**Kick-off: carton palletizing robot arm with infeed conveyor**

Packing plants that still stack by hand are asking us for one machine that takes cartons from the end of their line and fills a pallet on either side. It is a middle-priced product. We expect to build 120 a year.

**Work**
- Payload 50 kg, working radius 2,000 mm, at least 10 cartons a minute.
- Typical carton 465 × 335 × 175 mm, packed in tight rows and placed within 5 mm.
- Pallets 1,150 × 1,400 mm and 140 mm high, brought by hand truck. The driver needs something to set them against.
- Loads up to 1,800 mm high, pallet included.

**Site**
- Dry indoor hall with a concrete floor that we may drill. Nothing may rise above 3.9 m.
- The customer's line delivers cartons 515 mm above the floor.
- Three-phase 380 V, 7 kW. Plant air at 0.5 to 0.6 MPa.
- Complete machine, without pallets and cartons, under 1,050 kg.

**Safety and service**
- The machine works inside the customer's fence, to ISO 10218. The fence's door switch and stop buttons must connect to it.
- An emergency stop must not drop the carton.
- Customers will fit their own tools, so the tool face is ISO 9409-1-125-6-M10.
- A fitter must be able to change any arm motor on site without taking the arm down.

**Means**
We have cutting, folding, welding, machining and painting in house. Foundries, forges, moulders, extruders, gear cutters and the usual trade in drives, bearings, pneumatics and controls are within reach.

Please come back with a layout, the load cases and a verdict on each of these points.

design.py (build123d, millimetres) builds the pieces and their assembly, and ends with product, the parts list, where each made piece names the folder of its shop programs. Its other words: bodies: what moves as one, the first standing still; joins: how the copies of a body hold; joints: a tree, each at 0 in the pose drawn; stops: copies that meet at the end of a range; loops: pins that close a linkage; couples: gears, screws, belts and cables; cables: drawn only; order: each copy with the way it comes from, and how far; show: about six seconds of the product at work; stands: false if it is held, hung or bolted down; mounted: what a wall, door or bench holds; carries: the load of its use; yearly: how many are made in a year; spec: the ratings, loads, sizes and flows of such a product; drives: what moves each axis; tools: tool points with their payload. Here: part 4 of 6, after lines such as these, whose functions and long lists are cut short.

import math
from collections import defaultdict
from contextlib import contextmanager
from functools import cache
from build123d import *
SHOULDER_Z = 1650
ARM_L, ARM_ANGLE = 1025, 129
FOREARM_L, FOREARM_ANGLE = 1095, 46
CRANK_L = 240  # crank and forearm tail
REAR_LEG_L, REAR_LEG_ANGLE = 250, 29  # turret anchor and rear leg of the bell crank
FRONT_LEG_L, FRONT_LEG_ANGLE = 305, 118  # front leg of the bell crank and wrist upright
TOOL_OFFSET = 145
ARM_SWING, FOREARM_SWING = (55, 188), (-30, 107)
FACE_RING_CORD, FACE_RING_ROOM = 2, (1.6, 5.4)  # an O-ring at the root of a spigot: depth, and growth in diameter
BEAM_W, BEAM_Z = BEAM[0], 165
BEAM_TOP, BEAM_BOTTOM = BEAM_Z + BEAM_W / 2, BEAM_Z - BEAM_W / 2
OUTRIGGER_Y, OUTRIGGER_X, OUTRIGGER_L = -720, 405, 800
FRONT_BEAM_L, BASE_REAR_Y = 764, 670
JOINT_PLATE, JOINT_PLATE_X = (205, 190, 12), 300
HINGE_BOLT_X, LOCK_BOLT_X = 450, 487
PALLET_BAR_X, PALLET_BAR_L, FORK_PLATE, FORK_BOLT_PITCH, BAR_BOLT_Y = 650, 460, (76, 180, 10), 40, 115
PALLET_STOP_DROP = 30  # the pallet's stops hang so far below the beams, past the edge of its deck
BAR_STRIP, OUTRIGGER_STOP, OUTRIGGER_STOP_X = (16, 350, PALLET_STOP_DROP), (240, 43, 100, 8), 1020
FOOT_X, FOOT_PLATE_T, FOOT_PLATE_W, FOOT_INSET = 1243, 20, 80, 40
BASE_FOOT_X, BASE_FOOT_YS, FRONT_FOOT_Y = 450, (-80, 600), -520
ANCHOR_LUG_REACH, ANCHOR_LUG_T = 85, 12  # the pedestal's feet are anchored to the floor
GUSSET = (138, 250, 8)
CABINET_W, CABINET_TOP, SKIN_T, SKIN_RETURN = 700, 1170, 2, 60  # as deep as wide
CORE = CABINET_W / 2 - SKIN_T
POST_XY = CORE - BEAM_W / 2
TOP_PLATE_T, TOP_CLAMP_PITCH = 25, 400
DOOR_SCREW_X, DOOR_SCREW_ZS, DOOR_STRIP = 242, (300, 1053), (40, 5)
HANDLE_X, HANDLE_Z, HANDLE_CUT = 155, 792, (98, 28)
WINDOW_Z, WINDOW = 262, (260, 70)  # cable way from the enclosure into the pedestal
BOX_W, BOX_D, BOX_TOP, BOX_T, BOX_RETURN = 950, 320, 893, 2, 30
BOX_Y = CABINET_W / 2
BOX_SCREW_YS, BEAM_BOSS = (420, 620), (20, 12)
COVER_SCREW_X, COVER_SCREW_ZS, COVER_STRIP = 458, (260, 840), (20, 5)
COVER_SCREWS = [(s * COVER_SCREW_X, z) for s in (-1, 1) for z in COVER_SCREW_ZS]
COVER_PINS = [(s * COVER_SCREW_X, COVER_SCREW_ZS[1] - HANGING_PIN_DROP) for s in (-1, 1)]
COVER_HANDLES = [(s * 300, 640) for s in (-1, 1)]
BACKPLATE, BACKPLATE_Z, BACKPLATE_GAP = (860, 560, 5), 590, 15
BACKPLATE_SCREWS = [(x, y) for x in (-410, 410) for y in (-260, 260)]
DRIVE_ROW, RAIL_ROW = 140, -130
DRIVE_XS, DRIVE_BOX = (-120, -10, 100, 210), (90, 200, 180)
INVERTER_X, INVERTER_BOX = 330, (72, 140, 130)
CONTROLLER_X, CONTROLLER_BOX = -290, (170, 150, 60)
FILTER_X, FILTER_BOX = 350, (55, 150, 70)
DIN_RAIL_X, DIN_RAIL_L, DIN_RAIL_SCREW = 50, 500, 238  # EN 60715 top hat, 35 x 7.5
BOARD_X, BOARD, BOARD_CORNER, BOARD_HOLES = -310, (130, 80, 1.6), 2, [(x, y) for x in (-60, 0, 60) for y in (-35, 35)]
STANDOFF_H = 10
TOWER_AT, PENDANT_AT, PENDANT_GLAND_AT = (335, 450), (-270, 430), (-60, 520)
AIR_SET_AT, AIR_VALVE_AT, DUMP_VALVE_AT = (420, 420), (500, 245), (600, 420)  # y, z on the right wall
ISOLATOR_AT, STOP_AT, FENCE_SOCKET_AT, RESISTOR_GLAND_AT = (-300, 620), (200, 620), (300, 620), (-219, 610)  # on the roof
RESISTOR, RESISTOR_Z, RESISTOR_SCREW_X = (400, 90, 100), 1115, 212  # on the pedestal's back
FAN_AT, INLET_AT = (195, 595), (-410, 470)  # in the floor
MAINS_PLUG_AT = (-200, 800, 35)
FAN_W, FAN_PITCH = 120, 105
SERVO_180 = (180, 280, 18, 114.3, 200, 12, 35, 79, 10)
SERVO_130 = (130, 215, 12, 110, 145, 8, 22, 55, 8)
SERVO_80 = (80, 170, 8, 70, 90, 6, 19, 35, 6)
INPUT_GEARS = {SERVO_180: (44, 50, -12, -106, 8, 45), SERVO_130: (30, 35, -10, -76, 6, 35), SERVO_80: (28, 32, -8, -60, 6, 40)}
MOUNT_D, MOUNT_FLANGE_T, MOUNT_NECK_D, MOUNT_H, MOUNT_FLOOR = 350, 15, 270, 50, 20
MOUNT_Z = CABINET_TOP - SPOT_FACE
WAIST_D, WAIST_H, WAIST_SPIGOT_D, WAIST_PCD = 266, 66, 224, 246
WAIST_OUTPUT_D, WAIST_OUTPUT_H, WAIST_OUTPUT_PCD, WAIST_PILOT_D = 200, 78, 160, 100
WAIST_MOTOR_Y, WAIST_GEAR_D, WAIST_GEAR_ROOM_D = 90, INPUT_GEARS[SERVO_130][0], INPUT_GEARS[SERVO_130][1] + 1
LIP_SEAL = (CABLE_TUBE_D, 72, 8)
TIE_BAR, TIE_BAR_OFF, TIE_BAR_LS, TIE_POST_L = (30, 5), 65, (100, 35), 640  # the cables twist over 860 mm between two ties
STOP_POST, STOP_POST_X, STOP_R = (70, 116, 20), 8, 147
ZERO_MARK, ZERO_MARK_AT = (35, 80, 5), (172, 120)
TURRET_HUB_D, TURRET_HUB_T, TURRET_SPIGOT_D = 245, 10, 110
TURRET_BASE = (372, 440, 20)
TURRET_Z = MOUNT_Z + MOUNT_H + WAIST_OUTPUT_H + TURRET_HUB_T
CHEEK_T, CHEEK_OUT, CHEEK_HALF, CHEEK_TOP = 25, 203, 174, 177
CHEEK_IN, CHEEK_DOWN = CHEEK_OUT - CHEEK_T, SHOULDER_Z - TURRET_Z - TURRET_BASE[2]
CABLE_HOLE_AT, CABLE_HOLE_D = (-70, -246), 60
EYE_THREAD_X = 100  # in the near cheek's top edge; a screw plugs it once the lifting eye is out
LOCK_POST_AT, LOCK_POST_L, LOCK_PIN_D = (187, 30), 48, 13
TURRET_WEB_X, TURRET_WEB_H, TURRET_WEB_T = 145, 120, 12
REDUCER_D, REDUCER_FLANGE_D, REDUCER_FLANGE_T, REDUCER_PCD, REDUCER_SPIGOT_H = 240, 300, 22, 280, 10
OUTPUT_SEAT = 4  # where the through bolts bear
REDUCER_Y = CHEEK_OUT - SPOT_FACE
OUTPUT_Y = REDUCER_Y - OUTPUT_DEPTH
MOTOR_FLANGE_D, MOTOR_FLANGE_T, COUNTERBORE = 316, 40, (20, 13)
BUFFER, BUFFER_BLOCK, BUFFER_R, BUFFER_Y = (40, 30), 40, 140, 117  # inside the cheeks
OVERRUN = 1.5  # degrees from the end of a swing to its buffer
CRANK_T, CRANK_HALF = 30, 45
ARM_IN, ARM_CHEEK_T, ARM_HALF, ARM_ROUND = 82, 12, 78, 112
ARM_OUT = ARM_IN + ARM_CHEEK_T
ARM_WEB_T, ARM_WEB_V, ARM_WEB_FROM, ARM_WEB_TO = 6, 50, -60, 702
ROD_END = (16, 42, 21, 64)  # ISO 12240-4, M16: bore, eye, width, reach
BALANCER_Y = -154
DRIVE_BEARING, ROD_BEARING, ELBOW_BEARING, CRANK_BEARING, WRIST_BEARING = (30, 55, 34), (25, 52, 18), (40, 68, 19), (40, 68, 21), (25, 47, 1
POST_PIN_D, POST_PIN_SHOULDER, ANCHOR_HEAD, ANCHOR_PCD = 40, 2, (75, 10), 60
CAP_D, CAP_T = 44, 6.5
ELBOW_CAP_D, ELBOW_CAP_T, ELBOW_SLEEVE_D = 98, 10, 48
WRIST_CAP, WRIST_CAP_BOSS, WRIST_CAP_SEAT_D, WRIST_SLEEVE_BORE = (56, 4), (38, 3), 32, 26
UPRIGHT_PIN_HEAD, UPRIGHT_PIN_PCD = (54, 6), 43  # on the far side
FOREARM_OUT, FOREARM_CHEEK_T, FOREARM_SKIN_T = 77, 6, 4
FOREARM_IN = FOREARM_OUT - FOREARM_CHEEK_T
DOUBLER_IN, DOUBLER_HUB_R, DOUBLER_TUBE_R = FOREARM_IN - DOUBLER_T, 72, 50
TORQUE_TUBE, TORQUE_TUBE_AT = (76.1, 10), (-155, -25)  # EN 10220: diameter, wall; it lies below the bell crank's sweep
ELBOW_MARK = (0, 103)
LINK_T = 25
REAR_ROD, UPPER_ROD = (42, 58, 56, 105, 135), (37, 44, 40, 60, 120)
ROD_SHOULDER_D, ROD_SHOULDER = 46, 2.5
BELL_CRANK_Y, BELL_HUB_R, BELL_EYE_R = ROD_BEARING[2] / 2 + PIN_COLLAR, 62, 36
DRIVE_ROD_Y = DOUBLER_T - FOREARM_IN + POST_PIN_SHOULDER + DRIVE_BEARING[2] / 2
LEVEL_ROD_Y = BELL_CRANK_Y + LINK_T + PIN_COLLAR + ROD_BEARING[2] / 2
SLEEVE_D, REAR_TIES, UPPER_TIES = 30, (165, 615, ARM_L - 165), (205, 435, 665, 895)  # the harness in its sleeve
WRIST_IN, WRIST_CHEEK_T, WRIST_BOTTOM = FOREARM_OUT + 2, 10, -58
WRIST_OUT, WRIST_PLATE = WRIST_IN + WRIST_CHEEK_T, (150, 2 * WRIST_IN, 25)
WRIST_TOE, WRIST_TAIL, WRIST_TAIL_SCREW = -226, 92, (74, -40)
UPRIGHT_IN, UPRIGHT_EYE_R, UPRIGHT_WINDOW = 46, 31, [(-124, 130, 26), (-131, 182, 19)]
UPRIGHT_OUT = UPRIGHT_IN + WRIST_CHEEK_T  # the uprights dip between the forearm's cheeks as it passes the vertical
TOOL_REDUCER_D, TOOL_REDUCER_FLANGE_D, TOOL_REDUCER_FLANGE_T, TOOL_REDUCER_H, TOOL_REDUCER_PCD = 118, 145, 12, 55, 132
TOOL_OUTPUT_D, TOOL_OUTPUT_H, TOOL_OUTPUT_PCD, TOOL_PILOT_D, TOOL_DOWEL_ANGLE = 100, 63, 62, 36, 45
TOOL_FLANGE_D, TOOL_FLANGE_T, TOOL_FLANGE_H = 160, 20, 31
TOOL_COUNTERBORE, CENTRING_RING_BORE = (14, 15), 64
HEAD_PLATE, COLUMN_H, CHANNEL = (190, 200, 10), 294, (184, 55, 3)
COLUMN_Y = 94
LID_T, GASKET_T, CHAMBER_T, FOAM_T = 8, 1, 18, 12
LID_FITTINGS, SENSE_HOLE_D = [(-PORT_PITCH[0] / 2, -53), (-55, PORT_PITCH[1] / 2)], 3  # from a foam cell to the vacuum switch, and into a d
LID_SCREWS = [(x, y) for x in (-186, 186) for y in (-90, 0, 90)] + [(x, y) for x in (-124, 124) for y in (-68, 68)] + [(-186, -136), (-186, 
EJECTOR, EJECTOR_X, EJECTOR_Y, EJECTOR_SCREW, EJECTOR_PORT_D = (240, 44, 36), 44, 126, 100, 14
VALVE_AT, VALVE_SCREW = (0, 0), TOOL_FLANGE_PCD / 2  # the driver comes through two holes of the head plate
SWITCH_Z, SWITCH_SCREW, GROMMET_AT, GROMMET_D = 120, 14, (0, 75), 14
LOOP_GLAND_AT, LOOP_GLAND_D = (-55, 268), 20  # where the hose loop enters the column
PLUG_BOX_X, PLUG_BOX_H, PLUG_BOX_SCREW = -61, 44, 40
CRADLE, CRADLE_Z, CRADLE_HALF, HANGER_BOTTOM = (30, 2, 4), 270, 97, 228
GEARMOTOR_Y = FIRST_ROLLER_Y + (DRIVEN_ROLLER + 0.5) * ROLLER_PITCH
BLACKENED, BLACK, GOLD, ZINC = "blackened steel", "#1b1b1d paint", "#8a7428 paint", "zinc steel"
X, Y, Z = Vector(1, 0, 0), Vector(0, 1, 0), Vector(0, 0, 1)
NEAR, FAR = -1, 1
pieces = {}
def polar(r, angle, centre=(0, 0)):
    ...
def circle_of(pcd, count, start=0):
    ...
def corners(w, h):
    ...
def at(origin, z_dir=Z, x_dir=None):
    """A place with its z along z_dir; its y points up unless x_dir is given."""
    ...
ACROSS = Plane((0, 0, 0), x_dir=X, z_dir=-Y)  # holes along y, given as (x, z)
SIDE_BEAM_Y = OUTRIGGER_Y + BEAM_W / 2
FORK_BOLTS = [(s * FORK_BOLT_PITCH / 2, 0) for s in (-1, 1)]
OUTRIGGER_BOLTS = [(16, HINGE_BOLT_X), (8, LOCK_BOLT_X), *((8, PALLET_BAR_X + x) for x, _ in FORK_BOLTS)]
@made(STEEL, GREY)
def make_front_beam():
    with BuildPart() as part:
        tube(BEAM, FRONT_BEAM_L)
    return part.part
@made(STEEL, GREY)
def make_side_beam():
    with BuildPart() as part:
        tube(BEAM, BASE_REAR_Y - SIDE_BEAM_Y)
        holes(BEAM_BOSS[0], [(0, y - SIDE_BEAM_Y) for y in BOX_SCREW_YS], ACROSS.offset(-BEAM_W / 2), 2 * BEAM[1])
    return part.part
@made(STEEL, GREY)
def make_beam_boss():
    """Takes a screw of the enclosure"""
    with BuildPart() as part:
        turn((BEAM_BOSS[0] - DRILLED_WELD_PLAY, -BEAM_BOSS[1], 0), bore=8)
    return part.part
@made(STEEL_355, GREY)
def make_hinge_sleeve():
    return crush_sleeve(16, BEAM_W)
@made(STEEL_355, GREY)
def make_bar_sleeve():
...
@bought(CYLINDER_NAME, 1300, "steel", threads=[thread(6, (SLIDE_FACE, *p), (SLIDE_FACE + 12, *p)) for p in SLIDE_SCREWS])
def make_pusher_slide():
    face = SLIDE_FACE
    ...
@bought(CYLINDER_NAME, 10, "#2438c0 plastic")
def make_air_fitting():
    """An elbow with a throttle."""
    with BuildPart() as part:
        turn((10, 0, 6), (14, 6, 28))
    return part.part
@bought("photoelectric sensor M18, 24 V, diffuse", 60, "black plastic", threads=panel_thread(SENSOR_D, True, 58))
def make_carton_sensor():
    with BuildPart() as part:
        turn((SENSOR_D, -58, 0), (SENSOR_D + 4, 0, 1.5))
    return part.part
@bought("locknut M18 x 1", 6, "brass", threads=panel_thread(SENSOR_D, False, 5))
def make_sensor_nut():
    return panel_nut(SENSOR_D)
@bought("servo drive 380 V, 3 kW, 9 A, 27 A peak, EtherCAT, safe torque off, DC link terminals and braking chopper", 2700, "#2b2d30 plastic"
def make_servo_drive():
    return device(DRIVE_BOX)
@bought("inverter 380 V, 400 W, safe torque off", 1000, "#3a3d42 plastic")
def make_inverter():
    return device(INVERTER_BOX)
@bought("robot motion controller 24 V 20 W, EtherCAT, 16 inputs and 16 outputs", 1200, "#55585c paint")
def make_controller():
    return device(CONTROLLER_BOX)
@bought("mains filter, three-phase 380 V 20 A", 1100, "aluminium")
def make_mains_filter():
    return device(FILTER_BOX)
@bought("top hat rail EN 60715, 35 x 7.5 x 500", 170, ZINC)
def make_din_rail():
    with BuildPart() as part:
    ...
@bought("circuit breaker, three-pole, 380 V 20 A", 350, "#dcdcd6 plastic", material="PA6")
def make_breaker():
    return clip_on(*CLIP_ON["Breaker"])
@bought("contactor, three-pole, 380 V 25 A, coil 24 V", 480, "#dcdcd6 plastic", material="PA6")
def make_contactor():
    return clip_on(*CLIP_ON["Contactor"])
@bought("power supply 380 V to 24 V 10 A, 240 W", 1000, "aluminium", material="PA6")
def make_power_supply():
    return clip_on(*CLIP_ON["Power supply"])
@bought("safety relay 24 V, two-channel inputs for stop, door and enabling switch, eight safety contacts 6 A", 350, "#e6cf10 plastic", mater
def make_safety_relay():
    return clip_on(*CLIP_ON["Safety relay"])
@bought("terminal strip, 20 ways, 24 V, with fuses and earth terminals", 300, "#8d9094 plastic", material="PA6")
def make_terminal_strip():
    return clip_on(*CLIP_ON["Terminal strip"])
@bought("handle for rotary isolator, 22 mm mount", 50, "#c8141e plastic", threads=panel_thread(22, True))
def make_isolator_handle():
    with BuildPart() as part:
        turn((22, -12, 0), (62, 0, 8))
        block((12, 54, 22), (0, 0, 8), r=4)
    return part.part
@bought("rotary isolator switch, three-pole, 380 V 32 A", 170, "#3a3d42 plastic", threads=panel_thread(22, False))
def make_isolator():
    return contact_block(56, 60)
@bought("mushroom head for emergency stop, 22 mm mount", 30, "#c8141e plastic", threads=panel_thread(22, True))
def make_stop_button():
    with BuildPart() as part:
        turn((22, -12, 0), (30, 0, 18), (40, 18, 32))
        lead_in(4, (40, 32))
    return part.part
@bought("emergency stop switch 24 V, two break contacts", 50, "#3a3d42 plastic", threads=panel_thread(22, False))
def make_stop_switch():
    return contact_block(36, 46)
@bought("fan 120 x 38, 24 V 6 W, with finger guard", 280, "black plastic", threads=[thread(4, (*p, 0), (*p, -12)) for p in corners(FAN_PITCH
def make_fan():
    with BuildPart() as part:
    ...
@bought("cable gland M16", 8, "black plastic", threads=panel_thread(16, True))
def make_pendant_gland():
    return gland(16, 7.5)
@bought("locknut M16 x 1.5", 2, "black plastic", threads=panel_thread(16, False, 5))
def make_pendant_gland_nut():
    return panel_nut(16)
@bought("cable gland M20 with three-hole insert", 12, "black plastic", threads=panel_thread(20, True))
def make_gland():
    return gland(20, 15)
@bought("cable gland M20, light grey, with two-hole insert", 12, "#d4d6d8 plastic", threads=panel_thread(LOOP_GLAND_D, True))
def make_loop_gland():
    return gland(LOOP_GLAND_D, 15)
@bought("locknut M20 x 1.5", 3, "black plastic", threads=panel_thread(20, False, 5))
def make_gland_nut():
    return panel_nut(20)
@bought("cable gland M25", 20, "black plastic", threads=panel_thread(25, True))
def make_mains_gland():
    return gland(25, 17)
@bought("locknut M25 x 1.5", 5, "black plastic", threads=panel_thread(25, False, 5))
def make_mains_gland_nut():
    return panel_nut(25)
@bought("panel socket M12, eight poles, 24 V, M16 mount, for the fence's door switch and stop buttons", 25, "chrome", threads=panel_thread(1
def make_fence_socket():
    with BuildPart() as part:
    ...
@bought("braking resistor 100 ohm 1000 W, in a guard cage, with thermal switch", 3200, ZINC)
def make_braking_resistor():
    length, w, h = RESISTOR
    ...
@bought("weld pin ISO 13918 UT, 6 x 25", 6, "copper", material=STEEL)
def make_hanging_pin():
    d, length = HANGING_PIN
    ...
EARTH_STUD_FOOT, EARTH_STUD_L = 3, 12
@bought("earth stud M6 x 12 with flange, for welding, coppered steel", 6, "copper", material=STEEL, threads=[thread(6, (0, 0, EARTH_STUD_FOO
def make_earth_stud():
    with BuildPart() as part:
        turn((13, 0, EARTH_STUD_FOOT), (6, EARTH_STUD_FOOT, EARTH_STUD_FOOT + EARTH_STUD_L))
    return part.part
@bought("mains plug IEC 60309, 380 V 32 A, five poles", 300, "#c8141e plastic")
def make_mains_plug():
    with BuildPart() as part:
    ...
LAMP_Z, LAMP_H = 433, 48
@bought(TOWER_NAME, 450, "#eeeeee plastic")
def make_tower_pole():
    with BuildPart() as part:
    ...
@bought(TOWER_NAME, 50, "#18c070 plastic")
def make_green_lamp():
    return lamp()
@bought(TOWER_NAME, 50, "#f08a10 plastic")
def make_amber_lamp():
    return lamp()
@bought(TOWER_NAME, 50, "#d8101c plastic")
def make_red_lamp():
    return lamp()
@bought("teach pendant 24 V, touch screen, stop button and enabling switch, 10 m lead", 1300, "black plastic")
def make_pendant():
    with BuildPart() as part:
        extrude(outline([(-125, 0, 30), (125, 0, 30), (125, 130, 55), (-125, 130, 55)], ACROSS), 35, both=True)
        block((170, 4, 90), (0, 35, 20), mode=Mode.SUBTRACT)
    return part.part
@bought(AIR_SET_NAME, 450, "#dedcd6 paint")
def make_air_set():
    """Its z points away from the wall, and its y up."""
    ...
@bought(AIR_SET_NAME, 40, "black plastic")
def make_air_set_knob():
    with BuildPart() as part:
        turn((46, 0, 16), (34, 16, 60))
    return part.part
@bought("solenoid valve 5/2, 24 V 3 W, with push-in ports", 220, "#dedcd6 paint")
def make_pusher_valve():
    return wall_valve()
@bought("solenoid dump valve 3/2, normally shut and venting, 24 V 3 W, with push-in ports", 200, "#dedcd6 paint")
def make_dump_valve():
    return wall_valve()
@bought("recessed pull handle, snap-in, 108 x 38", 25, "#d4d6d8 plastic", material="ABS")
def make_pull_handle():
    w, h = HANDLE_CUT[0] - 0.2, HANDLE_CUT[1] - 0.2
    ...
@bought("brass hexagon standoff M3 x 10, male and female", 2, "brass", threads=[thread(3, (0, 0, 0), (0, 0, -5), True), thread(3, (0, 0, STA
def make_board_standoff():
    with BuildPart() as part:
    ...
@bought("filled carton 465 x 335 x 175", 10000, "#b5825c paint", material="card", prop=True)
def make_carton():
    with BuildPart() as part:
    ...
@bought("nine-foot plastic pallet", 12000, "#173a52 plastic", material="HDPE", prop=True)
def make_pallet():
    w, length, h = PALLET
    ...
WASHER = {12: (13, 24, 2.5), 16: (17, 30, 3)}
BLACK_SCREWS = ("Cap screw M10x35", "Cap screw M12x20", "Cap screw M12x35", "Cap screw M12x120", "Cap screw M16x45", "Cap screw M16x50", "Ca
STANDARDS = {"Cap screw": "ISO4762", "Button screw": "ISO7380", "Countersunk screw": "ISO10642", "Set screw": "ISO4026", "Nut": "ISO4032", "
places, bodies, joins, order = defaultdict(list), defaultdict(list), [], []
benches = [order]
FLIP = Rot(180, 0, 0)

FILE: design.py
def add(name, where, body="ground"):
    """Enters copies of a piece, at one place or several, and gives their names."""
    kind, _, size = name.rpartition(" ")
    if name not in pieces:
        pieces[name] = {"bought": f"{STANDARDS[kind]} {size}", "finish": BLACKENED if name in BLACK_SCREWS or kind == "Countersunk screw" else ZINC}
    copies = []
    for place in where if isinstance(where, list) else [where]:
        places[name].append(place)
        copies.append(f"{name}-{len(places[name])}")
    bodies[body] += copies
    return copies


def axis_of(place):
    return Plane(place).z_dir


def step(copies, way, travel=120):
    """way: the side that they come from, a list of straight moves from their place outward, or a word for what is wound in place."""
    if isinstance(way, str):
        how = {"in_place": way}
    elif isinstance(way, list):
        how = {"path": [[round(v, 3) for v in move] for move in way]}
    else:
        how = {"from": [round(v, 6) for v in way], "travel": travel}
    benches[-1].append({"put": list(copies), **how})
    return copies


def put(name, where, way=None, travel=120, body="ground"):
    """Enters copies and their step; without a way, they come in along their own z."""
    where = where if isinstance(where, list) else [where]
    return step(add(name, where, body), axis_of(where[0]) if way is None else way, travel)


def screw(name, face, points=((0, 0),), body="ground"):
    """Screws whose heads bear on a face."""
    return put(name, [face * Pos(*p) for p in points], travel=int(name.rpartition("x")[2]) + 5, body=body)


def locknuts(d, face, grip, points=((0, 0),), body="ground", way=None):
    """Nuts for the screws on a face, which go through so much."""
    return put(f"Locknut M{d}", [face * Pos(*p, -grip) * FLIP for p in points], way, 2 * d + 4, body)


def join(how, copies, *others):
    joins.extend([copy, other, how] for copy in copies for group in others for other in group)
    return copies


@contextmanager
def aside(name, way, travel=400):
    """What is put inside this block is built aside, and goes in as one."""
    benches.append([])
    yield
    steps = benches.pop()
    benches[-1].append({"group": name, "steps": steps})
    step(["@" + name], way, travel)


def pivot(point, angle=0):
    """A frame on a cross axis of the arm: x along the link, z toward the near side."""
    return Pos(point[0], 0, point[1]) * ACROSS.location * Rot(0, 0, angle)


def across(frame, y):
    return frame * Pos(0, 0, -y)


def outward(frame, side, reach):
    return (frame if side == NEAR else frame * FLIP) * Pos(0, 0, reach)


def up(frame, z):
    return frame * Pos(0, 0, z)


def in_plane(angle):
    return Vector(polar(1, angle)[0], 0, polar(1, angle)[1])


def bearing(name, place, seat, outer_body, inner_body, way=None):
    outer, inner = add(name + " outer", place, outer_body), add(name + " inner", place, inner_body)
    step(outer + inner, way or axis_of(place), 40)
    return join("press", outer, seat)


def rod_bearing(place, bar, body, pin):
    """A ball bearing in a rod's seat, and its circlip."""
    bearing("Rod bearing", up(place, ROD_SHOULDER), bar, body, pin)
    join("snap", put("Circlip", up(place, CIRCLIP_Z), travel=20, body=body), bar)


def cap(face, body, way=None, name="Small pin cap"):
    put(name, face, way, 60, body)
    screw("Countersunk screw M8x25", up(face, CAP_T), body=body)


def grease_ports(fill, drain, body):
    put("Grease nipple", fill, travel=20, body=body)
    put("Drain plug", drain, travel=20, body=body)


def earth_point(face, on):
    join("weld", put("Earth stud", face, travel=20), on)
    put("Nut M6", up(face, EARTH_STUD_FOOT), travel=15)


def servo(kind, face, sizes, rotor, body, bolt, way):
    """A motor with the reducer's input gear keyed on its shaft."""
    with aside(rotor, way, 200):
        fixed = [copy for which in ("motor", *servo_rooms(sizes)) for copy in add(f"{kind} {which}", face, body)]
        step(fixed + add(kind + " rotor", face, rotor), axis_of(face))
        put(kind + " motor seal", up(face, -FACE_RING_ROOM[0] / 2), -axis_of(face), 90, body)
        put(kind + " input gear", face, -axis_of(face), 90, rotor)
        *_, tip, d, length = INPUT_GEARS[sizes]
        screw(f"Countersunk screw M{d}x{length}", up(face, tip) * FLIP, body=rotor)
    screw(bolt, up(face, sizes[2]), circle_of(sizes[4], 4, 45), body)


SHOULDER = (0, SHOULDER_Z)
ELBOW = polar(ARM_L, ARM_ANGLE, SHOULDER)
WRIST = polar(-FOREARM_L, FOREARM_ANGLE, ELBOW)
CRANK_PIN, TAIL_PIN = (polar(CRANK_L, FOREARM_ANGLE, p) for p in (SHOULDER, ELBOW))
ANCHOR_PIN, REAR_PIN = (polar(REAR_LEG_L, REAR_LEG_ANGLE, p) for p in (SHOULDER, ELBOW))
FRONT_PIN, UPRIGHT_PIN = (polar(FRONT_LEG_L, FRONT_LEG_ANGLE, p) for p in (ELBOW, WRIST))
BALANCER_FOOT, BALANCER_HEAD = ((x, z + SHOULDER_Z) for x, z in (BALANCER_ANCHOR, BALANCER_PIN))
BALANCER_ANGLE = math.degrees(math.atan2(BALANCER_HEAD[1] - BALANCER_FOOT[1], BALANCER_HEAD[0] - BALANCER_FOOT[0]))
TOOL_X, TOOL_TOP = WRIST[0] - TOOL_OFFSET, WRIST[1] + WRIST_BOTTOM
LID_TOP = TOOL_TOP - TOOL_OUTPUT_H - TOOL_FLANGE_H - HEAD_PLATE[2] - COLUMN_H
SUCTION_Z = LID_TOP - LID_T - GASKET_T - CHAMBER_T - FOAM_T
WAIST_Z, LOWER_TIE_Z = MOUNT_Z + MOUNT_H, CABINET_TOP - TOP_PLATE_T - TIE_POST_L - TIE_BAR_LS[0] / 2
WAIST_MOTOR, TOOL_MOTOR = Pos(0, WAIST_MOTOR_Y, MOUNT_Z) * FLIP, Pos(TOOL_X, 0, TOOL_TOP + WRIST_PLATE[2]) * Rot(0, 0, 90)
REDUCER_SEATS = {FAR: outward(pivot(SHOULDER, 180), FAR, REDUCER_Y), NEAR: outward(pivot(SHOULDER), NEAR, REDUCER_Y)}
SIDES = (-1, 1)
FRONT_FOOT_X = 2 * POST_XY - BASE_FOOT_X
ANCHORED_FEET = {s: [*(Pos(s * BASE_FOOT_X, y) * Rot(0, 0, 90 - 90 * s) for y in BASE_FOOT_YS), Pos(s * FRONT_FOOT_X, FRONT_FOOT_Y) * Rot(0, 0, 90 + 90 * s)] for s in SIDES}
EARTH_POINTS = {
    "pedestal": at((20, POST_XY - BEAM_W / 2, BEAM_Z), -Y),
    "enclosure": at((250, BOX_Y + BOX_T, 270), Y),
    "cover": at((330, BOX_Y + BOX_D, 400), -Y),
    "conveyor": at((30, GEARMOTOR_Y + CRADLE_HALF + CRADLE[0] / 2, CRADLE_Z), Y),
}


def build_base():
    """MIG-welded frame and pedestal; then feet, outriggers and pallet bars."""
    front = put("Front beam", at((-FRONT_BEAM_L / 2, OUTRIGGER_Y, BEAM_Z), X), Z)
    for s in SIDES:
        join("weld", put("Tube cap", at((s * FRONT_BEAM_L / 2, OUTRIGGER_Y, BEAM_Z), s * X)), front)
    beams = join("weld", put("Side beam", [at((s * POST_XY, SIDE_BEAM_Y, BEAM_Z), Y) for s in SIDES], Z), front)
    cross = join("weld", put("Cross beam", [at((BEAM_W / 2 - POST_XY, s * POST_XY, BEAM_Z), X) for s in SIDES], Z), beams)
    earth_point(EARTH_POINTS["pedestal"], cross[1:])
    posts = []
    for s, beam in zip(SIDES, beams):
        join("weld", put("Tube cap", at((s * POST_XY, BASE_REAR_Y, BEAM_Z), Y)), [beam])
        join("weld", put("Beam boss", [Pos(s * POST_XY, y, BEAM_TOP) for y in BOX_SCREW_YS], travel=20), [beam])
        for z, way in ((BEAM_TOP, Z), (BEAM_BOTTOM - JOINT_PLATE[2], -Z)):
            place = Pos(s * HINGE_BOLT_X, OUTRIGGER_Y, z) * (Pos() if s > 0 else Pos(0, 0, JOINT_PLATE[2]) * Rot(0, 180, 0))
            join("weld", put("Joint plate", place, way), front, [beam])
        plates = join("weld", put("Base foot plate", [up(foot, BEAM_BOTTOM - FOOT_PLATE_T) for foot in ANCHORED_FEET[s]], -Z, 60), [beam])
        join("weld", put("Gusset", at((s * CORE, BASE_FOOT_YS[0] - 30 + s * GUSSET[2] / 2, BEAM_BOTTOM), -s * Y), Z, 300), [beam], plates[:1])
        posts += join("weld", put("Post", [Pos(s * POST_XY, t * POST_XY, BEAM_TOP) * Rot(0, 0, -90 * s) for t in SIDES], Z), [beam])
    top = join("weld", put("Top plate", Pos(0, 0, CABINET_TOP - TOP_PLATE_T)), posts)
    tie_post = join("weld", put("Tie post", Pos(0, -TIE_BAR_OFF - (TIE_BAR[1] + CRADLE[0]) / 2, LOWER_TIE_Z + TIE_BAR_LS[0] / 2), -Z), top)
    join("weld", put("Lower tie bar", Pos(0, 0, LOWER_TIE_Z), -Z), tie_post)
    join("weld", put("Zero mark", Pos(*ZERO_MARK_AT, CABINET_TOP)), top)
    with aside("front skin", -Y, 200):
        skin = join("weld", put("Front skin", Pos(0, -CABINET_W / 2, 0)), posts[::2], top)
        join("weld", put("Door strip", [at((s * DOOR_SCREW_X, -CORE + (s > 0) * DOOR_STRIP[1], 0), -s * Y) for s in SIDES], Y), skin)
    join("weld", put("Rear skin", Pos(0, CABINET_W / 2, 0) * Rot(0, 0, 180), Y), posts[1::2], top)
    for s, pair in zip(SIDES, (posts[:2], posts[2:])):
        join("weld", put("Side skin", at((s * CORE, 0, 0), s * X), Z, 1000), pair, top)
    for s in SIDES:
        turned, bar_x = Rot(0, 0, 90 - 90 * s), s * PALLET_BAR_X
        with aside(f"outrigger {s}", s * X, 300):
            beam = put("Outrigger", at((s * OUTRIGGER_X, OUTRIGGER_Y, BEAM_Z), s * X), Z)
            for x, way in ((OUTRIGGER_X, -s * X), (OUTRIGGER_X + OUTRIGGER_L, s * X)):
                join("weld", put("Tube cap", at((s * x, OUTRIGGER_Y, BEAM_Z), way)), beam)
            for d, x in OUTRIGGER_BOLTS:
                join("weld", put("Hinge sleeve" if d == 16 else "Lock sleeve", Pos(s * x, OUTRIGGER_Y, BEAM_BOTTOM)), beam)
            join("weld", put("Foot plate", Pos(s * FOOT_X, OUTRIGGER_Y, BEAM_BOTTOM - FOOT_PLATE_T) * turned, -Z), beam)
            join("weld", put("Outrigger stop", Pos(s * OUTRIGGER_STOP_X, SIDE_BEAM_Y, BEAM_BOTTOM - PALLET_STOP_DROP), Y), beam)
        for d, x, length in ((16, HINGE_BOLT_X, 120), (8, LOCK_BOLT_X, 120)):
            screw(f"Cap screw M{d}x{length}", Pos(s * x, OUTRIGGER_Y, BEAM_TOP + JOINT_PLATE[2]))
            put(f"Nut M{d}", Pos(s * x, OUTRIGGER_Y, BEAM_BOTTOM - JOINT_PLATE[2]) * FLIP, travel=30)
        fork, grip, bar_bolt = Pos(bar_x, OUTRIGGER_Y, BEAM_TOP + FORK_PLATE[2]), BEAM_W + 2 * FORK_PLATE[2], Pos(0, BAR_BOLT_Y)
        with aside(f"pallet bar {s}", Y, 200):
            bar = put("Pallet bar", at((bar_x, SIDE_BEAM_Y, BEAM_Z), Y), Z)
            join("weld", put("Tube cap", at((bar_x, SIDE_BEAM_Y + PALLET_BAR_L, BEAM_Z), Y)), bar)
            join("weld", put("Bar sleeve", up(fork * bar_bolt, FORK_PLATE[2] - grip)), bar)
            join("weld", put("Bar strip", Pos(s * (PALLET_BAR_X + (BEAM_W - BAR_STRIP[0]) / 2), SIDE_BEAM_Y + PALLET_BAR_L - BAR_STRIP[1] / 2, BEAM_BOTTOM - PALLET_STOP_DROP), -Z), bar)
            put("Fork plate", up(fork, -FORK_PLATE[2]))
            put("Washer M12", fork * bar_bolt, travel=20)
            screw("Cap screw M12x120", up(fork * bar_bolt, WASHER[12][2]))
            put("Fork plate", up(fork, -grip), -Z)
            put("Nut M12", up(fork * bar_bolt, -grip) * FLIP, travel=30)
        screw("Cap screw M8x110", fork, FORK_BOLTS)
        locknuts(8, fork, grip, FORK_BOLTS)
    outer, anchored = [Pos(s * FOOT_X, OUTRIGGER_Y) for s in SIDES], [foot for s in SIDES for foot in ANCHORED_FEET[s]]
    put("Machine foot", outer, -Z, 70)
    put("Anchor foot", anchored, -Z, 70)
    put("Nut M20", [up(foot, BEAM_BOTTOM) for foot in outer + anchored], travel=45)
    lugs = [foot * Pos(ANCHOR_LUG_REACH, 0) for foot in anchored]
    put("Floor anchor", lugs, travel=40)
    put("Washer M16", [up(lug, ANCHOR_LUG_T) for lug in lugs], travel=35)
    put("Nut M16", [up(lug, ANCHOR_LUG_T + WASHER[16][2]) for lug in lugs], travel=35)


def build_waist():
    with aside("waist mount", Z):
        mount = put("Waist mount", Pos(0, 0, MOUNT_Z))
        join("weld", put("Stop post", at((STOP_POST_X, STOP_POST[2] / 2 - STOP_R, MOUNT_Z + MOUNT_FLANGE_T), -Y), Z), mount)
        join("press", put("Cable tube", Pos(0, 0, MOUNT_Z), travel=200), mount)
    screw("Cap screw M12x40", Pos(0, 0, MOUNT_Z + MOUNT_FLANGE_T), MOUNT_SCREWS)
    grease_ports(*(Pos(0, 0, MOUNT_Z) * port for port in WAIST_PORTS), "ground")
    seat = Pos(0, 0, WAIST_Z)
    with aside("waist reducer", Z, 200):
        output = add("Waist output", seat, "turret")
        step(add("Waist reducer", seat) + output, Z)
        put("Waist seal", up(seat, -4), -Z, 40)
        join("press", put("Diamond pin", seat * Pos(*WAIST_DOWEL, WAIST_OUTPUT_H), travel=30, body="turret"), output)
    screw("Cap screw M10x90", up(seat, WAIST_H), WAIST_SCREWS)
    servo("Waist", WAIST_MOTOR, SERVO_130, "J1 rotor", "ground", "Cap screw M8x20", [-200 * Z, 150 * X, -700 * Y])
    join("tie", put("Waist tie", Pos(0, 0, LOWER_TIE_Z + 25), "tied"), ["Lower tie bar-1"])


def build_turret():
    frame, floor = pivot(SHOULDER), TURRET_Z + TURRET_BASE[2]
    put("Turret seal", Pos(0, 0, TURRET_Z - TURRET_HUB_T + FACE_RING_ROOM[0] / 2), body="turret")
    with aside("turret", Z, 200):
        base = put("Turret base", Pos(0, 0, TURRET_Z), body="turret")
        hub = join("weld", put("Turret hub", Pos(0, 0, TURRET_Z - TURRET_HUB_T), -Z, body="turret"), base)
        cheeks = put("Near cheek", across(frame, -CHEEK_IN), Z, body="turret") + put("Far cheek", across(frame, CHEEK_OUT), Z, body="turret")
        join("weld", cheeks, base)
        for s in SIDES:
            join("weld", put("Turret web", at((s * TURRET_WEB_X, 0, floor), s * X), body="turret"), base, cheeks)
        tie_bar_copy = join("weld", put("Upper tie bar", Pos(0, 0, floor) * Rot(0, 0, -90), body="turret"), base)
        for side, swing, cheek in zip((NEAR, FAR), (FOREARM_SWING, ARM_SWING), cheeks):
            for hand, end in zip(SIDES, swing):
                link, stand = pivot(SHOULDER, end + hand * OVERRUN), CRANK_HALF + BUFFER[1]
                join("weld", put("Buffer block", outward(link * Pos(BUFFER_R, hand * (stand + BUFFER_BLOCK / 2)), side, CHEEK_IN) * FLIP, travel=40, body="turret"), [cheek])
                put("Buffer", across(link * Pos(BUFFER_R, hand * stand), side * BUFFER_Y) * Rot(90 * hand, 0, 0), travel=30, body="turret")
        lug = Pos(STOP_R, 0, TURRET_Z) * FLIP
        put("Washer M16", lug, travel=20, body="turret")
        screw("Cap screw M16x20", up(lug, WASHER[16][2]), body="turret")
    screw("Cap screw M12x50", Pos(0, 0, floor), WAIST_OUTPUT_SCREWS, "turret")
    join("press", put("Lip seal", Pos(0, 0, floor - LIP_SEAL[2]), travel=40, body="turret"), hub)
    join("tie", put("Waist tie", Pos(0, 0, floor + TIE_BAR_LS[1] / 2) * Rot(0, 0, -90), "tied", body="turret"), tie_bar_copy)
    for side in SIDES:
        put("Cheek grommet", outward(frame * Pos(*CABLE_HOLE_AT), side, CHEEK_IN), travel=40, body="turret")
    edge = Pos(EYE_THREAD_X, -CHEEK_IN - CHEEK_T / 2, SHOULDER_Z + CHEEK_TOP)
    put("Washer M12", edge, travel=20, body="turret")
    screw("Cap screw M12x20", up(edge, WASHER[12][2]), body="turret")
    for side, place in ((NEAR, LOCK_POST_AT), (FAR, ARM_LOCK_AT)):
        face = outward(frame * Pos(*place), side, CHEEK_OUT)
        put("Lock post", up(face, -CHEEK_T) * FLIP, travel=60, body="turret")
        put("Washer M16", face, body="turret")
        screw("Cap screw M16x50", up(face, WASHER[16][2]), body="turret")


def build_shoulder():
    """The far drive (J2) turns the lower arm, the near one (J3) the crank."""
    arm, crank = pivot(SHOULDER, ARM_ANGLE), pivot(SHOULDER, FOREARM_ANGLE)
    drives = ((FAR, arm, "lower arm", "J2 rotor"), (NEAR, crank, "crank", "J3 rotor"))
    with aside("lower arm", in_plane(ARM_ANGLE - 20), 700):
        far = put("Arm cheek", outward(arm, FAR, ARM_IN), body="lower arm")
        for name in ("Arm hub", "Stop dog"):
            join("weld", put(name, outward(arm, FAR, ARM_OUT), body="lower arm"), far)
        webs = put("Arm web", [arm * Rot(-90 * s, 0, 0) * Pos(0, 0, ARM_WEB_V - ARM_WEB_T) for s in SIDES], -Y, body="lower arm")
        bulkhead = join("weld", put("Arm bulkhead", arm * Pos(ARM_WEB_TO, 0) * Rot(0, 90, 0), -Y, body="lower arm"), webs)
        near = put("Arm cheek", outward(arm, NEAR, ARM_IN), body="lower arm")
        join("weld", webs + bulkhead, far, near)
        join("weld", put("Balancer boss", outward(pivot(BALANCER_HEAD), NEAR, ARM_OUT), body="lower arm"), near)
    for side, link, body, rotor in drives:
        if side == NEAR:
            with aside("crank", in_plane(FOREARM_ANGLE), 500):
                plate = put("Crank", outward(crank, NEAR, OUTPUT_Y - CRANK_T), body="crank")
                join("weld", put("Crank pin", across(pivot(CRANK_PIN), CRANK_T - OUTPUT_Y) * FLIP, body="crank"), plate)
        with aside(body + " reducer", side * Y, 200):
            output = add("Arm output", outward(link, side, REDUCER_Y), body)
            step(add("Arm reducer", REDUCER_SEATS[side], "turret") + output, side * Y)
            put("Arm seal", up(REDUCER_SEATS[side], REDUCER_FLANGE_T + 4), travel=40, body="turret")
            join("press", put("Diamond pin", outward(link * Pos(*OUTPUT_DOWEL), side, OUTPUT_Y) * FLIP, -side * Y, 30, body), output)
        flange = up(REDUCER_SEATS[side], REDUCER_FLANGE_T)
        seat = outward(link, side, REDUCER_Y + OUTPUT_SEAT)
        put("Bonded washer", [seat * Pos(*p) for p in OUTPUT_SCREWS], travel=40, body=body)
        screw("Cap screw M16x100", up(seat, BONDED_WASHER[2]), OUTPUT_SCREWS, body)
        put("Motor flange", flange, body="turret")
        screw("Cap screw M12x70", up(flange, MOTOR_FLANGE_T - COUNTERBORE[1]), REDUCER_SCREWS, "turret")
        grease_ports(*(flange * Pos(*p, MOTOR_FLANGE_T) for p in GREASE_PORTS), "turret")
        servo("Arm", up(flange, MOTOR_FLANGE_T), SERVO_180, rotor, "turret", "Cap screw M12x35", side * Y)


def build_drive_rod():
    """It goes on the crank's pin before the forearm comes."""
    link, width = across(pivot(CRANK_PIN, ARM_ANGLE), DRIVE_ROD_Y + LINK_T / 2), DRIVE_BEARING[2]
    with aside("drive rod", [(width + 1) * Y, 300 * in_plane(ARM_ANGLE - 90)]):
        bar = put("Drive rod", link, body="drive rod")
        for u, pin in ((0, "crank"), (ARM_L, "forearm")):
            place = link * Pos(u, 0, (LINK_T - width) / 2)
            outer = bearing("Drive bearing", place, bar, "drive rod", pin)
            for z, way in zip(SNAP_RING_ZS, (Y, -Y)):
                join("snap", put("Snap ring", up(place, z), way, 20, "drive rod"), outer)
    cap(across(pivot(CRANK_PIN), DRIVE_ROD_Y + width / 2) * FLIP, "crank", name="Pin cap")


def build_forearm():
    fore, elbow, wrist = pivot(ELBOW, FOREARM_ANGLE), pivot(ELBOW), pivot(WRIST)
    with aside("forearm", in_plane(ARM_ANGLE), 400):
        cheeks = put("Forearm tail cheek", across(fore, -FOREARM_IN), body="forearm")
        hubs = join("weld", put("Elbow hub", outward(elbow, NEAR, FOREARM_OUT), Y, body="forearm"), cheeks)
        doubler = join("weld", put("Tail doubler", across(fore, -DOUBLER_IN), Y, body="forearm"), cheeks, hubs)
        torque_tube = put("Torque tube", across(fore * Pos(*TORQUE_TUBE_AT), DOUBLER_IN), Y, body="forearm")
        nose = put("Wrist hub", wrist, Y, body="forearm")
        skins = put("Forearm top", fore, Y, body="forearm")
        with aside("far forearm cheek", Y):
            cheeks += put("Forearm cheek", across(fore, FOREARM_OUT), body="forearm")
            hubs += join("weld", put("Elbow hub", outward(elbow, FAR, FOREARM_OUT), -Y, body="forearm"), cheeks[1:])
            far_doubler = join("weld", put("Far doubler", across(fore, FOREARM_IN), -Y, body="forearm"), cheeks[1:], hubs[1:])
        join("weld", torque_tube, doubler, far_doubler)
        skins += put("Forearm belly", fore, in_plane(FOREARM_ANGLE - 90), body="forearm")  # last, once the torque tube is welded all round
        join("weld", skins + nose, cheeks)
        screw("Cap screw M6x8", outward(fore, NEAR, FOREARM_OUT), [ELBOW_MARK], "forearm")
        bearing("Wrist bearing", outward(wrist, FAR, WRIST_INNER), nose, "forearm", "wrist")
        put("Wrist sleeve", across(wrist, WRIST_INNER), travel=160, body="wrist")
        bearing("Wrist bearing", outward(wrist, NEAR, WRIST_INNER), nose, "forearm", "wrist")
        with aside("bell crank", in_plane(70), 400):
            plate = put("Bell crank", across(elbow, BELL_CRANK_Y + LINK_T), body="bell crank")
            bearing("Crank bearing", across(elbow, BELL_CRANK_Y + CRANK_BEARING[2]), plate, "bell crank", "lower arm")
            near_face, far_face = (lambda p: across(pivot(p), BELL_CRANK_Y)), (lambda p: across(pivot(p), BELL_CRANK_Y + LINK_T) * FLIP)
            put("Rod pin", far_face(REAR_PIN), travel=40, body="bell crank")
            cap(near_face(REAR_PIN), "bell crank")
            put("Rod pin", near_face(FRONT_PIN), travel=40, body="bell crank")
            cap(far_face(FRONT_PIN), "bell crank")
        put("Elbow shaft", elbow, travel=180, body="lower arm")
        put("Long elbow sleeve", across(elbow, BELL_CRANK_Y), body="lower arm")
        put("Short elbow sleeve", outward(elbow, FAR, BELL_CRANK_Y + CRANK_BEARING[2]), body="lower arm")
        for side, hub in zip((NEAR, FAR), hubs):
            bearing("Elbow bearing", outward(elbow, side, ELBOW_INNER), [hub], "forearm", "lower arm")
    for name, side in (("Elbow cap", NEAR), ("Far elbow cap", FAR)):
        put(name, outward(elbow, side, ARM_OUT), body="lower arm")
    screw("Cap screw M12x160", outward(elbow, FAR, ARM_OUT + ELBOW_CAP_T - COUNTERBORE[1]), body="lower arm")
    tail = outward(pivot(TAIL_PIN), NEAR, FOREARM_OUT)
    join("press", put("Tail pin", up(tail, -FOREARM_CHEEK_T) * FLIP, -Y, 80, "forearm"), doubler)
    screw("Button screw M8x10", tail, body="forearm")
    cap(across(pivot(TAIL_PIN), DRIVE_ROD_Y + DRIVE_BEARING[2] / 2) * FLIP, "forearm", [8 * Y, 120 * in_plane(ARM_ANGLE - 30)], "Pin cap")


def build_wrist():
    wrist, plate = pivot(WRIST), Pos(TOOL_X, 0, TOOL_TOP)
    flange = up(plate, -TOOL_OUTPUT_H - TOOL_FLANGE_H)
    with aside("wrist", -X, 300):
        base = put("Wrist plate", plate, body="wrist")
        for name, y in (("Wrist upright", -UPRIGHT_IN), ("Far wrist upright", UPRIGHT_OUT), ("Wrist cheek", -WRIST_IN), ("Far wrist cheek", WRIST_OUT)):
            join("weld", put(name, across(wrist, y), Z, body="wrist"), base)
        screw("Button screw M6x10", outward(wrist, NEAR, WRIST_OUT), [WRIST_TAIL_SCREW], "wrist")
        grease_ports(*(plate * port for port in WRIST_PORTS), "wrist")
        with aside("tool reducer", -Z, 120):
            step(add("Tool reducer", plate, "wrist") + add("Tool output", plate, "gripper"), -Z)
            put("Tool seal", up(plate, 4), travel=20, body="wrist")
        screw("Cap screw M6x25", up(plate, -TOOL_REDUCER_FLANGE_T) * FLIP, TOOL_REDUCER_SCREWS, "wrist")
        box = plate * Pos(PLUG_BOX_X, 0, WRIST_PLATE[2])
        servo("Tool", TOOL_MOTOR, SERVO_80, "J4 rotor", "wrist", "Cap screw M6x20", Z)
        put("Wrist plug box", box, -X, body="wrist")
        screw("Cap screw M4x12", up(box, 6), [(0, s * PLUG_BOX_SCREW) for s in SIDES], "wrist")
        with aside("tool flange", -Z, 120):
            disc = put("Tool flange", flange, body="gripper")
            join("press", put("Diamond pin", flange * Pos(*TOOL_DOWEL, TOOL_FLANGE_H) * Rot(0, 0, TOOL_DOWEL_ANGLE), travel=30, body="gripper"), disc)
        screw("Cap screw M8x30", up(flange, TOOL_COUNTERBORE[1]) * FLIP, [(x, -y) for x, y in TOOL_OUTPUT_SCREWS], "gripper")
    put("Wrist shaft", wrist, travel=200, body="wrist")
    for side in SIDES:
        put("Wrist cap", outward(wrist, side, WRIST_OUT), body="wrist")
        screw("Button screw M8x25", outward(wrist, side, WRIST_OUT + WRIST_CAP[1] + WRIST_CAP_BOSS[1]), body="wrist")


LEVEL_ROD_BACK, UPPER_ROD_BACK = LEVEL_ROD_Y + ROD_BEARING[2] / 2 + ROD_SHOULDER, -ROD_BEARING[2] / 2 - ROD_SHOULDER  # the faces with the shoulders


def on_rod(body, u):
    """The middle of a rod's section, u from its lower eye: x points to its outer edge, and y to the far side."""
    foot, angle, out, bow, y = {"level rod": (ANCHOR_PIN, ARM_ANGLE, -90, REAR_ROD[1], LEVEL_ROD_BACK - LINK_T / 2), "upper rod": (UPRIGHT_PIN, FOREARM_ANGLE, 90, UPPER_ROD[1], UPPER_ROD_BACK + LINK_T / 2)}[body]
    outer = in_plane(angle + out)
    return at(Vector(foot[0], y, foot[1]) + in_plane(angle) * u + outer * bow, outer.cross(Y), outer)


def build_rods():
    half, link = ROD_BEARING[2] / 2, across(pivot(ANCHOR_PIN, ARM_ANGLE), LEVEL_ROD_BACK)
    with aside("level rod", [23 * Y, 300 * in_plane(ARM_ANGLE - 90)]):
        level_rod = put("Rear rod", link, body="level rod")
        for u, pin in ((0, "turret"), (ARM_L, "bell crank")):
            rod_bearing(link * Pos(u, 0), level_rod, "level rod", pin)
    cap(across(pivot(REAR_PIN), LEVEL_ROD_Y + half) * FLIP, "bell crank")
    anchor = outward(pivot(ANCHOR_PIN), FAR, CHEEK_OUT)
    put("Anchor pin", anchor * FLIP, Y, 180, "turret")
    screw("Cap screw M6x25", up(anchor, ANCHOR_HEAD[1]), circle_of(ANCHOR_PCD, 4, 45), "turret")
    cap(across(pivot(ANCHOR_PIN), LEVEL_ROD_Y - half), "turret", [-8 * Y, -100 * in_plane(ARM_ANGLE)])
    link = across(pivot(UPRIGHT_PIN, FOREARM_ANGLE), UPPER_ROD_BACK) * FLIP
    with aside("upper rod", [-23 * Y, 300 * in_plane(FOREARM_ANGLE + 90)]):
        upper_rod = put("Upper rod", link, body="upper rod")
        for u, pin in ((0, "wrist"), (FOREARM_L, "bell crank")):
            rod_bearing(link * Pos(u, 0), upper_rod, "upper rod", pin)
    cap(across(pivot(FRONT_PIN), -half), "bell crank")
    upright = pivot(UPRIGHT_PIN)
    head = across(upright, UPRIGHT_OUT)
    put("Upright pin", head, Y, 140, "wrist")
    screw("Cap screw M5x14", up(head, -UPRIGHT_PIN_HEAD[1]) * FLIP, [(x, -y) for x, y in UPRIGHT_PIN_SCREWS], "wrist")
    cap(across(upright, -UPRIGHT_OUT), "wrist", name="Upright cap")
    for name, body, bar, ties in (("Rear tie", "level rod", level_rod, REAR_TIES), ("Upper tie", "upper rod", upper_rod, UPPER_TIES)):
        join("tie", put(name, [on_rod(body, u) for u in ties], "tied", body=body), bar)


def build_balancer():
    foot, head = pivot(BALANCER_FOOT, BALANCER_ANGLE), pivot(BALANCER_HEAD, BALANCER_ANGLE + 180)
    along, over, half = in_plane(BALANCER_ANGLE), in_plane(BALANCER_ANGLE - 90), ROD_END[2] / 2
    with aside("balancer", over, 200):
        spring = across(foot, BALANCER_Y) * Pos(ROD_END[3], 0, 0) * Rot(0, 90, 0)
        step(add("Balancer tube", spring, "balancer tube") + add("Balancer rod", spring, "balancer rod"), along)
        for frame, body, pin, way in ((foot, "balancer tube", "turret", -along), (head, "balancer rod", "lower arm", along)):
            step(add("Rod end", across(frame, BALANCER_Y), body) + add("Rod end ball", across(frame, BALANCER_Y), pin), way, 40)
    screw("Cap screw M16x45", across(head, BALANCER_Y - half), body="lower arm")
    put("Standoff", across(foot, -CHEEK_IN) * FLIP, over, body="turret")
    put("Washer M16", across(foot, -CHEEK_OUT), body="turret")
    screw("Cap screw M16x80", across(foot, -CHEEK_OUT - WASHER[16][2]), body="turret")
    put("Nut M16", across(foot, BALANCER_Y + half) * FLIP, [19 * Y, 120 * Z], body="turret")


def build_gripper():
    top = Pos(TOOL_X, 0, LID_TOP)
    chamber = up(top, -LID_T - GASKET_T - CHAMBER_T)
    with aside("gripper", -Z, 100):
        lid = put("Chamber lid", up(top, -LID_T), body="gripper")
        channels = put("Column channel", [top * Rot(0, 0, a) * Pos(0, -COLUMN_Y, 0) for a in (0, 180)], body="gripper")
        head = put("Head plate", up(top, COLUMN_H), body="gripper")
        join("weld", channels, lid, head)  # TIG
        join("press", put("Centring ring", up(top, COLUMN_H + HEAD_PLATE[2]), travel=30, body="gripper"), head)
        join("press", put("Dowel 10x20", top * Pos(*TOOL_PIN, COLUMN_H), travel=30, body="gripper"), head)
        with aside("chamber", -Z, 100):
            body = put("Vacuum chamber", chamber, body="gripper")
            join("glue", put("Foam pad", up(chamber, -FOAM_T), -Z, body="gripper"), body)
            put("Chamber gasket", up(chamber, CHAMBER_T), body="gripper")
        for x, y in LID_FITTINGS:
            put("Lid fitting", top * Pos(x, y), [20 * Z, -y * Y, -200 * X], body="gripper")
        put("Vacuum valve", top * Pos(*VALVE_AT), X, 250, "gripper")
        screw("Cap screw M6x20", top, LID_SCREWS, "gripper")
        for x, y in VALVE_SCREWS:
            put("Cap screw M5x14", top * Pos(x, y, 8), [19 * Z, 4 * x * X], body="gripper")
        for port in EJECTOR_PORTS:
            place = top * Pos(*port)
            put("Ejector seal", up(place, FACE_RING_ROOM[0] / 2), travel=20, body="gripper")
            step(add("Ejector", place, "gripper") + add("Ejector cap", [place * Rot(0, 0, a) * Pos(EJECTOR[0] / 2, 0) for a in (0, 180)], "gripper"), Z, 60)
        screw("Cap screw M5x30", up(top, EJECTOR[2] - 12), EJECTOR_SCREWS, "gripper")
        switch = at((TOOL_X, -COLUMN_Y, LID_TOP + SWITCH_Z), -Y)
        put("Vacuum switch", switch, body="gripper")
        inside = at((TOOL_X, CHANNEL[2] - COLUMN_Y, LID_TOP), -Y)
        put("Grommet", inside * Pos(*GROMMET_AT), travel=20, body="gripper")
        put("Loop gland", inside * Pos(*LOOP_GLAND_AT, CHANNEL[2]), travel=20, body="gripper")
        put("Gland nut", inside * Pos(*LOOP_GLAND_AT) * FLIP, [80 * Y, -200 * X], body="gripper")
        lugs = [(0, s * SWITCH_SCREW) for s in SIDES]
        screw("Cap screw M4x16", up(switch, 6), lugs, "gripper")
        locknuts(4, switch, CHANNEL[2], lugs, "gripper", [55 * Y, -200 * X])
    for x, y in TOOL_FLANGE_SCREWS:
        put("Cap screw M10x35", top * Pos(x, y, COLUMN_H) * FLIP, [-45 * Z, (0, -y, -20), -250 * X], body="gripper")


PANEL = at((0, BOX_Y + BOX_T + BACKPLATE_GAP + BACKPLATE[2], BACKPLATE_Z), Y)
COVER, RESISTOR_SEAT = at((0, BOX_Y + BOX_D + BOX_T, 0), Y), at((0, CABINET_W / 2, RESISTOR_Z), Y)
CLIPPED = [("Terminal strip", -110), ("Safety relay", -25), ("Power supply", 40), ("Contactor", 115), ("Contactor", 170), ("Breaker", 240)]


def through_wall(name, nut, face, travel=20, wall=BOX_T):
    put(name, face, travel=travel)
    put(nut, up(face, -wall) * FLIP, travel=travel)

def build_enclosure():
    roof_top = Pos(0, 0, BOX_TOP)
    with aside("enclosure", Z, 100):
        wall = put("Enclosure wall", Pos())
        join("weld", put("Backplate boss", [PANEL * Pos(*p, -BACKPLATE[2] - BACKPLATE_GAP) for p in BACKPLATE_SCREWS]), wall)
        join("weld", put("Cover strip", [COVER * Pos(s * COVER_SCREW_X, 0, -2 * BOX_T - COVER_STRIP[1]) for s in SIDES], -Y, 20), wall)
        earth_point(EARTH_POINTS["enclosure"], wall)
        join("weld", put("Enclosure floor", Pos(0, 0, BEAM_TOP), -Z) + put("Enclosure roof", up(roof_top, -BOX_T)), wall)
        fan = Pos(*FAN_AT, BEAM_TOP) * FLIP
        put("Fan", up(fan, -BOX_T), Z, 60)
        screw("Button screw M4x10", fan, corners(FAN_PITCH, FAN_PITCH))
    screw("Cap screw M8x12", Pos(0, 0, BEAM_TOP + BOX_T), [(s * POST_XY, y) for s in SIDES for y in BOX_SCREW_YS])
    put("Window grommet", at((0, BOX_Y - SKIN_T, WINDOW_Z), Y), travel=20)
    with aside("backplate", Y, 400):
        put("Backplate", up(PANEL, -BACKPLATE[2]))
        put("Servo drive", [PANEL * Pos(x, DRIVE_ROW) for x in DRIVE_XS])
        for name, p in (("Inverter", (INVERTER_X, DRIVE_ROW)), ("Controller", (CONTROLLER_X, DRIVE_ROW)), ("Mains filter", (FILTER_X, RAIL_ROW))):
            put(name, PANEL * Pos(*p))
        screw("Cap screw M5x8", up(PANEL, 3), DEVICE_SCREWS)
        din = put("Din rail", PANEL * Pos(DIN_RAIL_X, RAIL_ROW))
        for name, x in CLIPPED:
            join("snap", put(name, PANEL * Pos(x, RAIL_ROW)), din)
        screw("Cap screw M5x6", up(PANEL, 1), DIN_RAIL_SCREWS)
        screw("Cap screw M5x6", PANEL, [EARTH_AT])
        put("Board standoff", [PANEL * Pos(*p) for p in BOARD_SCREWS], travel=20)
        put("Brake board", PANEL * Pos(BOARD_X, RAIL_ROW, STANDOFF_H))
        screw("Cap screw M3x6", up(PANEL, STANDOFF_H + BOARD[2]), BOARD_SCREWS)
    screw("Cap screw M6x16", PANEL, BACKPLATE_SCREWS)
    through_wall("Mains gland", "Mains gland nut", Pos(*INLET_AT, BEAM_TOP) * FLIP)
    put("Mains plug", at(MAINS_PLUG_AT, Y))
    for name, place in (("Pendant gland", PENDANT_GLAND_AT), ("Pendant gland", RESISTOR_GLAND_AT), ("Fence socket", FENCE_SOCKET_AT)):
        through_wall(name, "Pendant gland nut", roof_top * Pos(*place))
    put("Braking resistor", RESISTOR_SEAT)
    screw("Cap screw M5x12", up(RESISTOR_SEAT, 2), RESISTOR_SCREWS)
    locknuts(5, RESISTOR_SEAT, SKIN_T, RESISTOR_SCREWS)
    through_wall("Isolator handle", "Isolator", roof_top * Pos(*ISOLATOR_AT))
    through_wall("Stop button", "Stop switch", roof_top * Pos(*STOP_AT))
    through_wall("Gland", "Gland nut", at((BOX_W / 2, *SIDE_OUTLET), X))
    tower = roof_top * Pos(*TOWER_AT)
    step(add("Tower pole", tower) + [c for k, name in enumerate(("Green lamp", "Amber lamp", "Red lamp")) for c in add(name, up(tower, LAMP_Z + k * LAMP_H))], Z)
    screw("Cap screw M4x12", up(tower, 5), circle_of(54, 3, 90))
    locknuts(4, tower, BOX_T, circle_of(54, 3, 90))
    air_set, valve, dump = (at((BOX_W / 2, *p), X) for p in (AIR_SET_AT, AIR_VALVE_AT, DUMP_VALVE_AT))
    step(add("Air set", air_set) + add("Air set knob", air_set * at((0, 30, 43), Y)), X)
    put("Pusher valve", valve)
    put("Dump valve", dump)
    for face, t in ((air_set, 3), (valve, 4), (dump, 4)):
        screw("Cap screw M4x12", up(face, t), [(-18, 0), (18, 0)])
        locknuts(4, face, BOX_T, [(-18, 0), (18, 0)])
    with aside("cover", Y, 200):
        cover = put("Enclosure cover", up(COVER, -BOX_T))
        earth_point(EARTH_POINTS["cover"], cover)
        join("weld", put("Hanging pin", [COVER * Pos(*p, -BOX_T) * FLIP for p in COVER_PINS], travel=20), cover)
        join("snap", put("Pull handle", [COVER * Pos(*p) for p in COVER_HANDLES]), cover)
    screw("Button screw M5x10", COVER, COVER_SCREWS)
    join("rests", put("Pendant", roof_top * Pos(*PENDANT_AT), [20 * Z, -200 * X]), ["Enclosure roof-1"])
    door = at((0, -CABINET_W / 2, 0), -Y)
    with aside("access panel", -Y):
        panel = put("Access panel", up(door, -SKIN_T))
        join("weld", put("Hanging pin", [door * Pos(s * DOOR_SCREW_X, DOOR_PIN_Z, -SKIN_T) * FLIP for s in SIDES], travel=20), panel)
        join("snap", put("Pull handle", [door * Pos(s * HANDLE_X, HANDLE_Z) for s in SIDES]), panel)
    screw("Button screw M5x8", door, [(s * DOOR_SCREW_X, z) for s in SIDES for z in DOOR_SCREW_ZS])
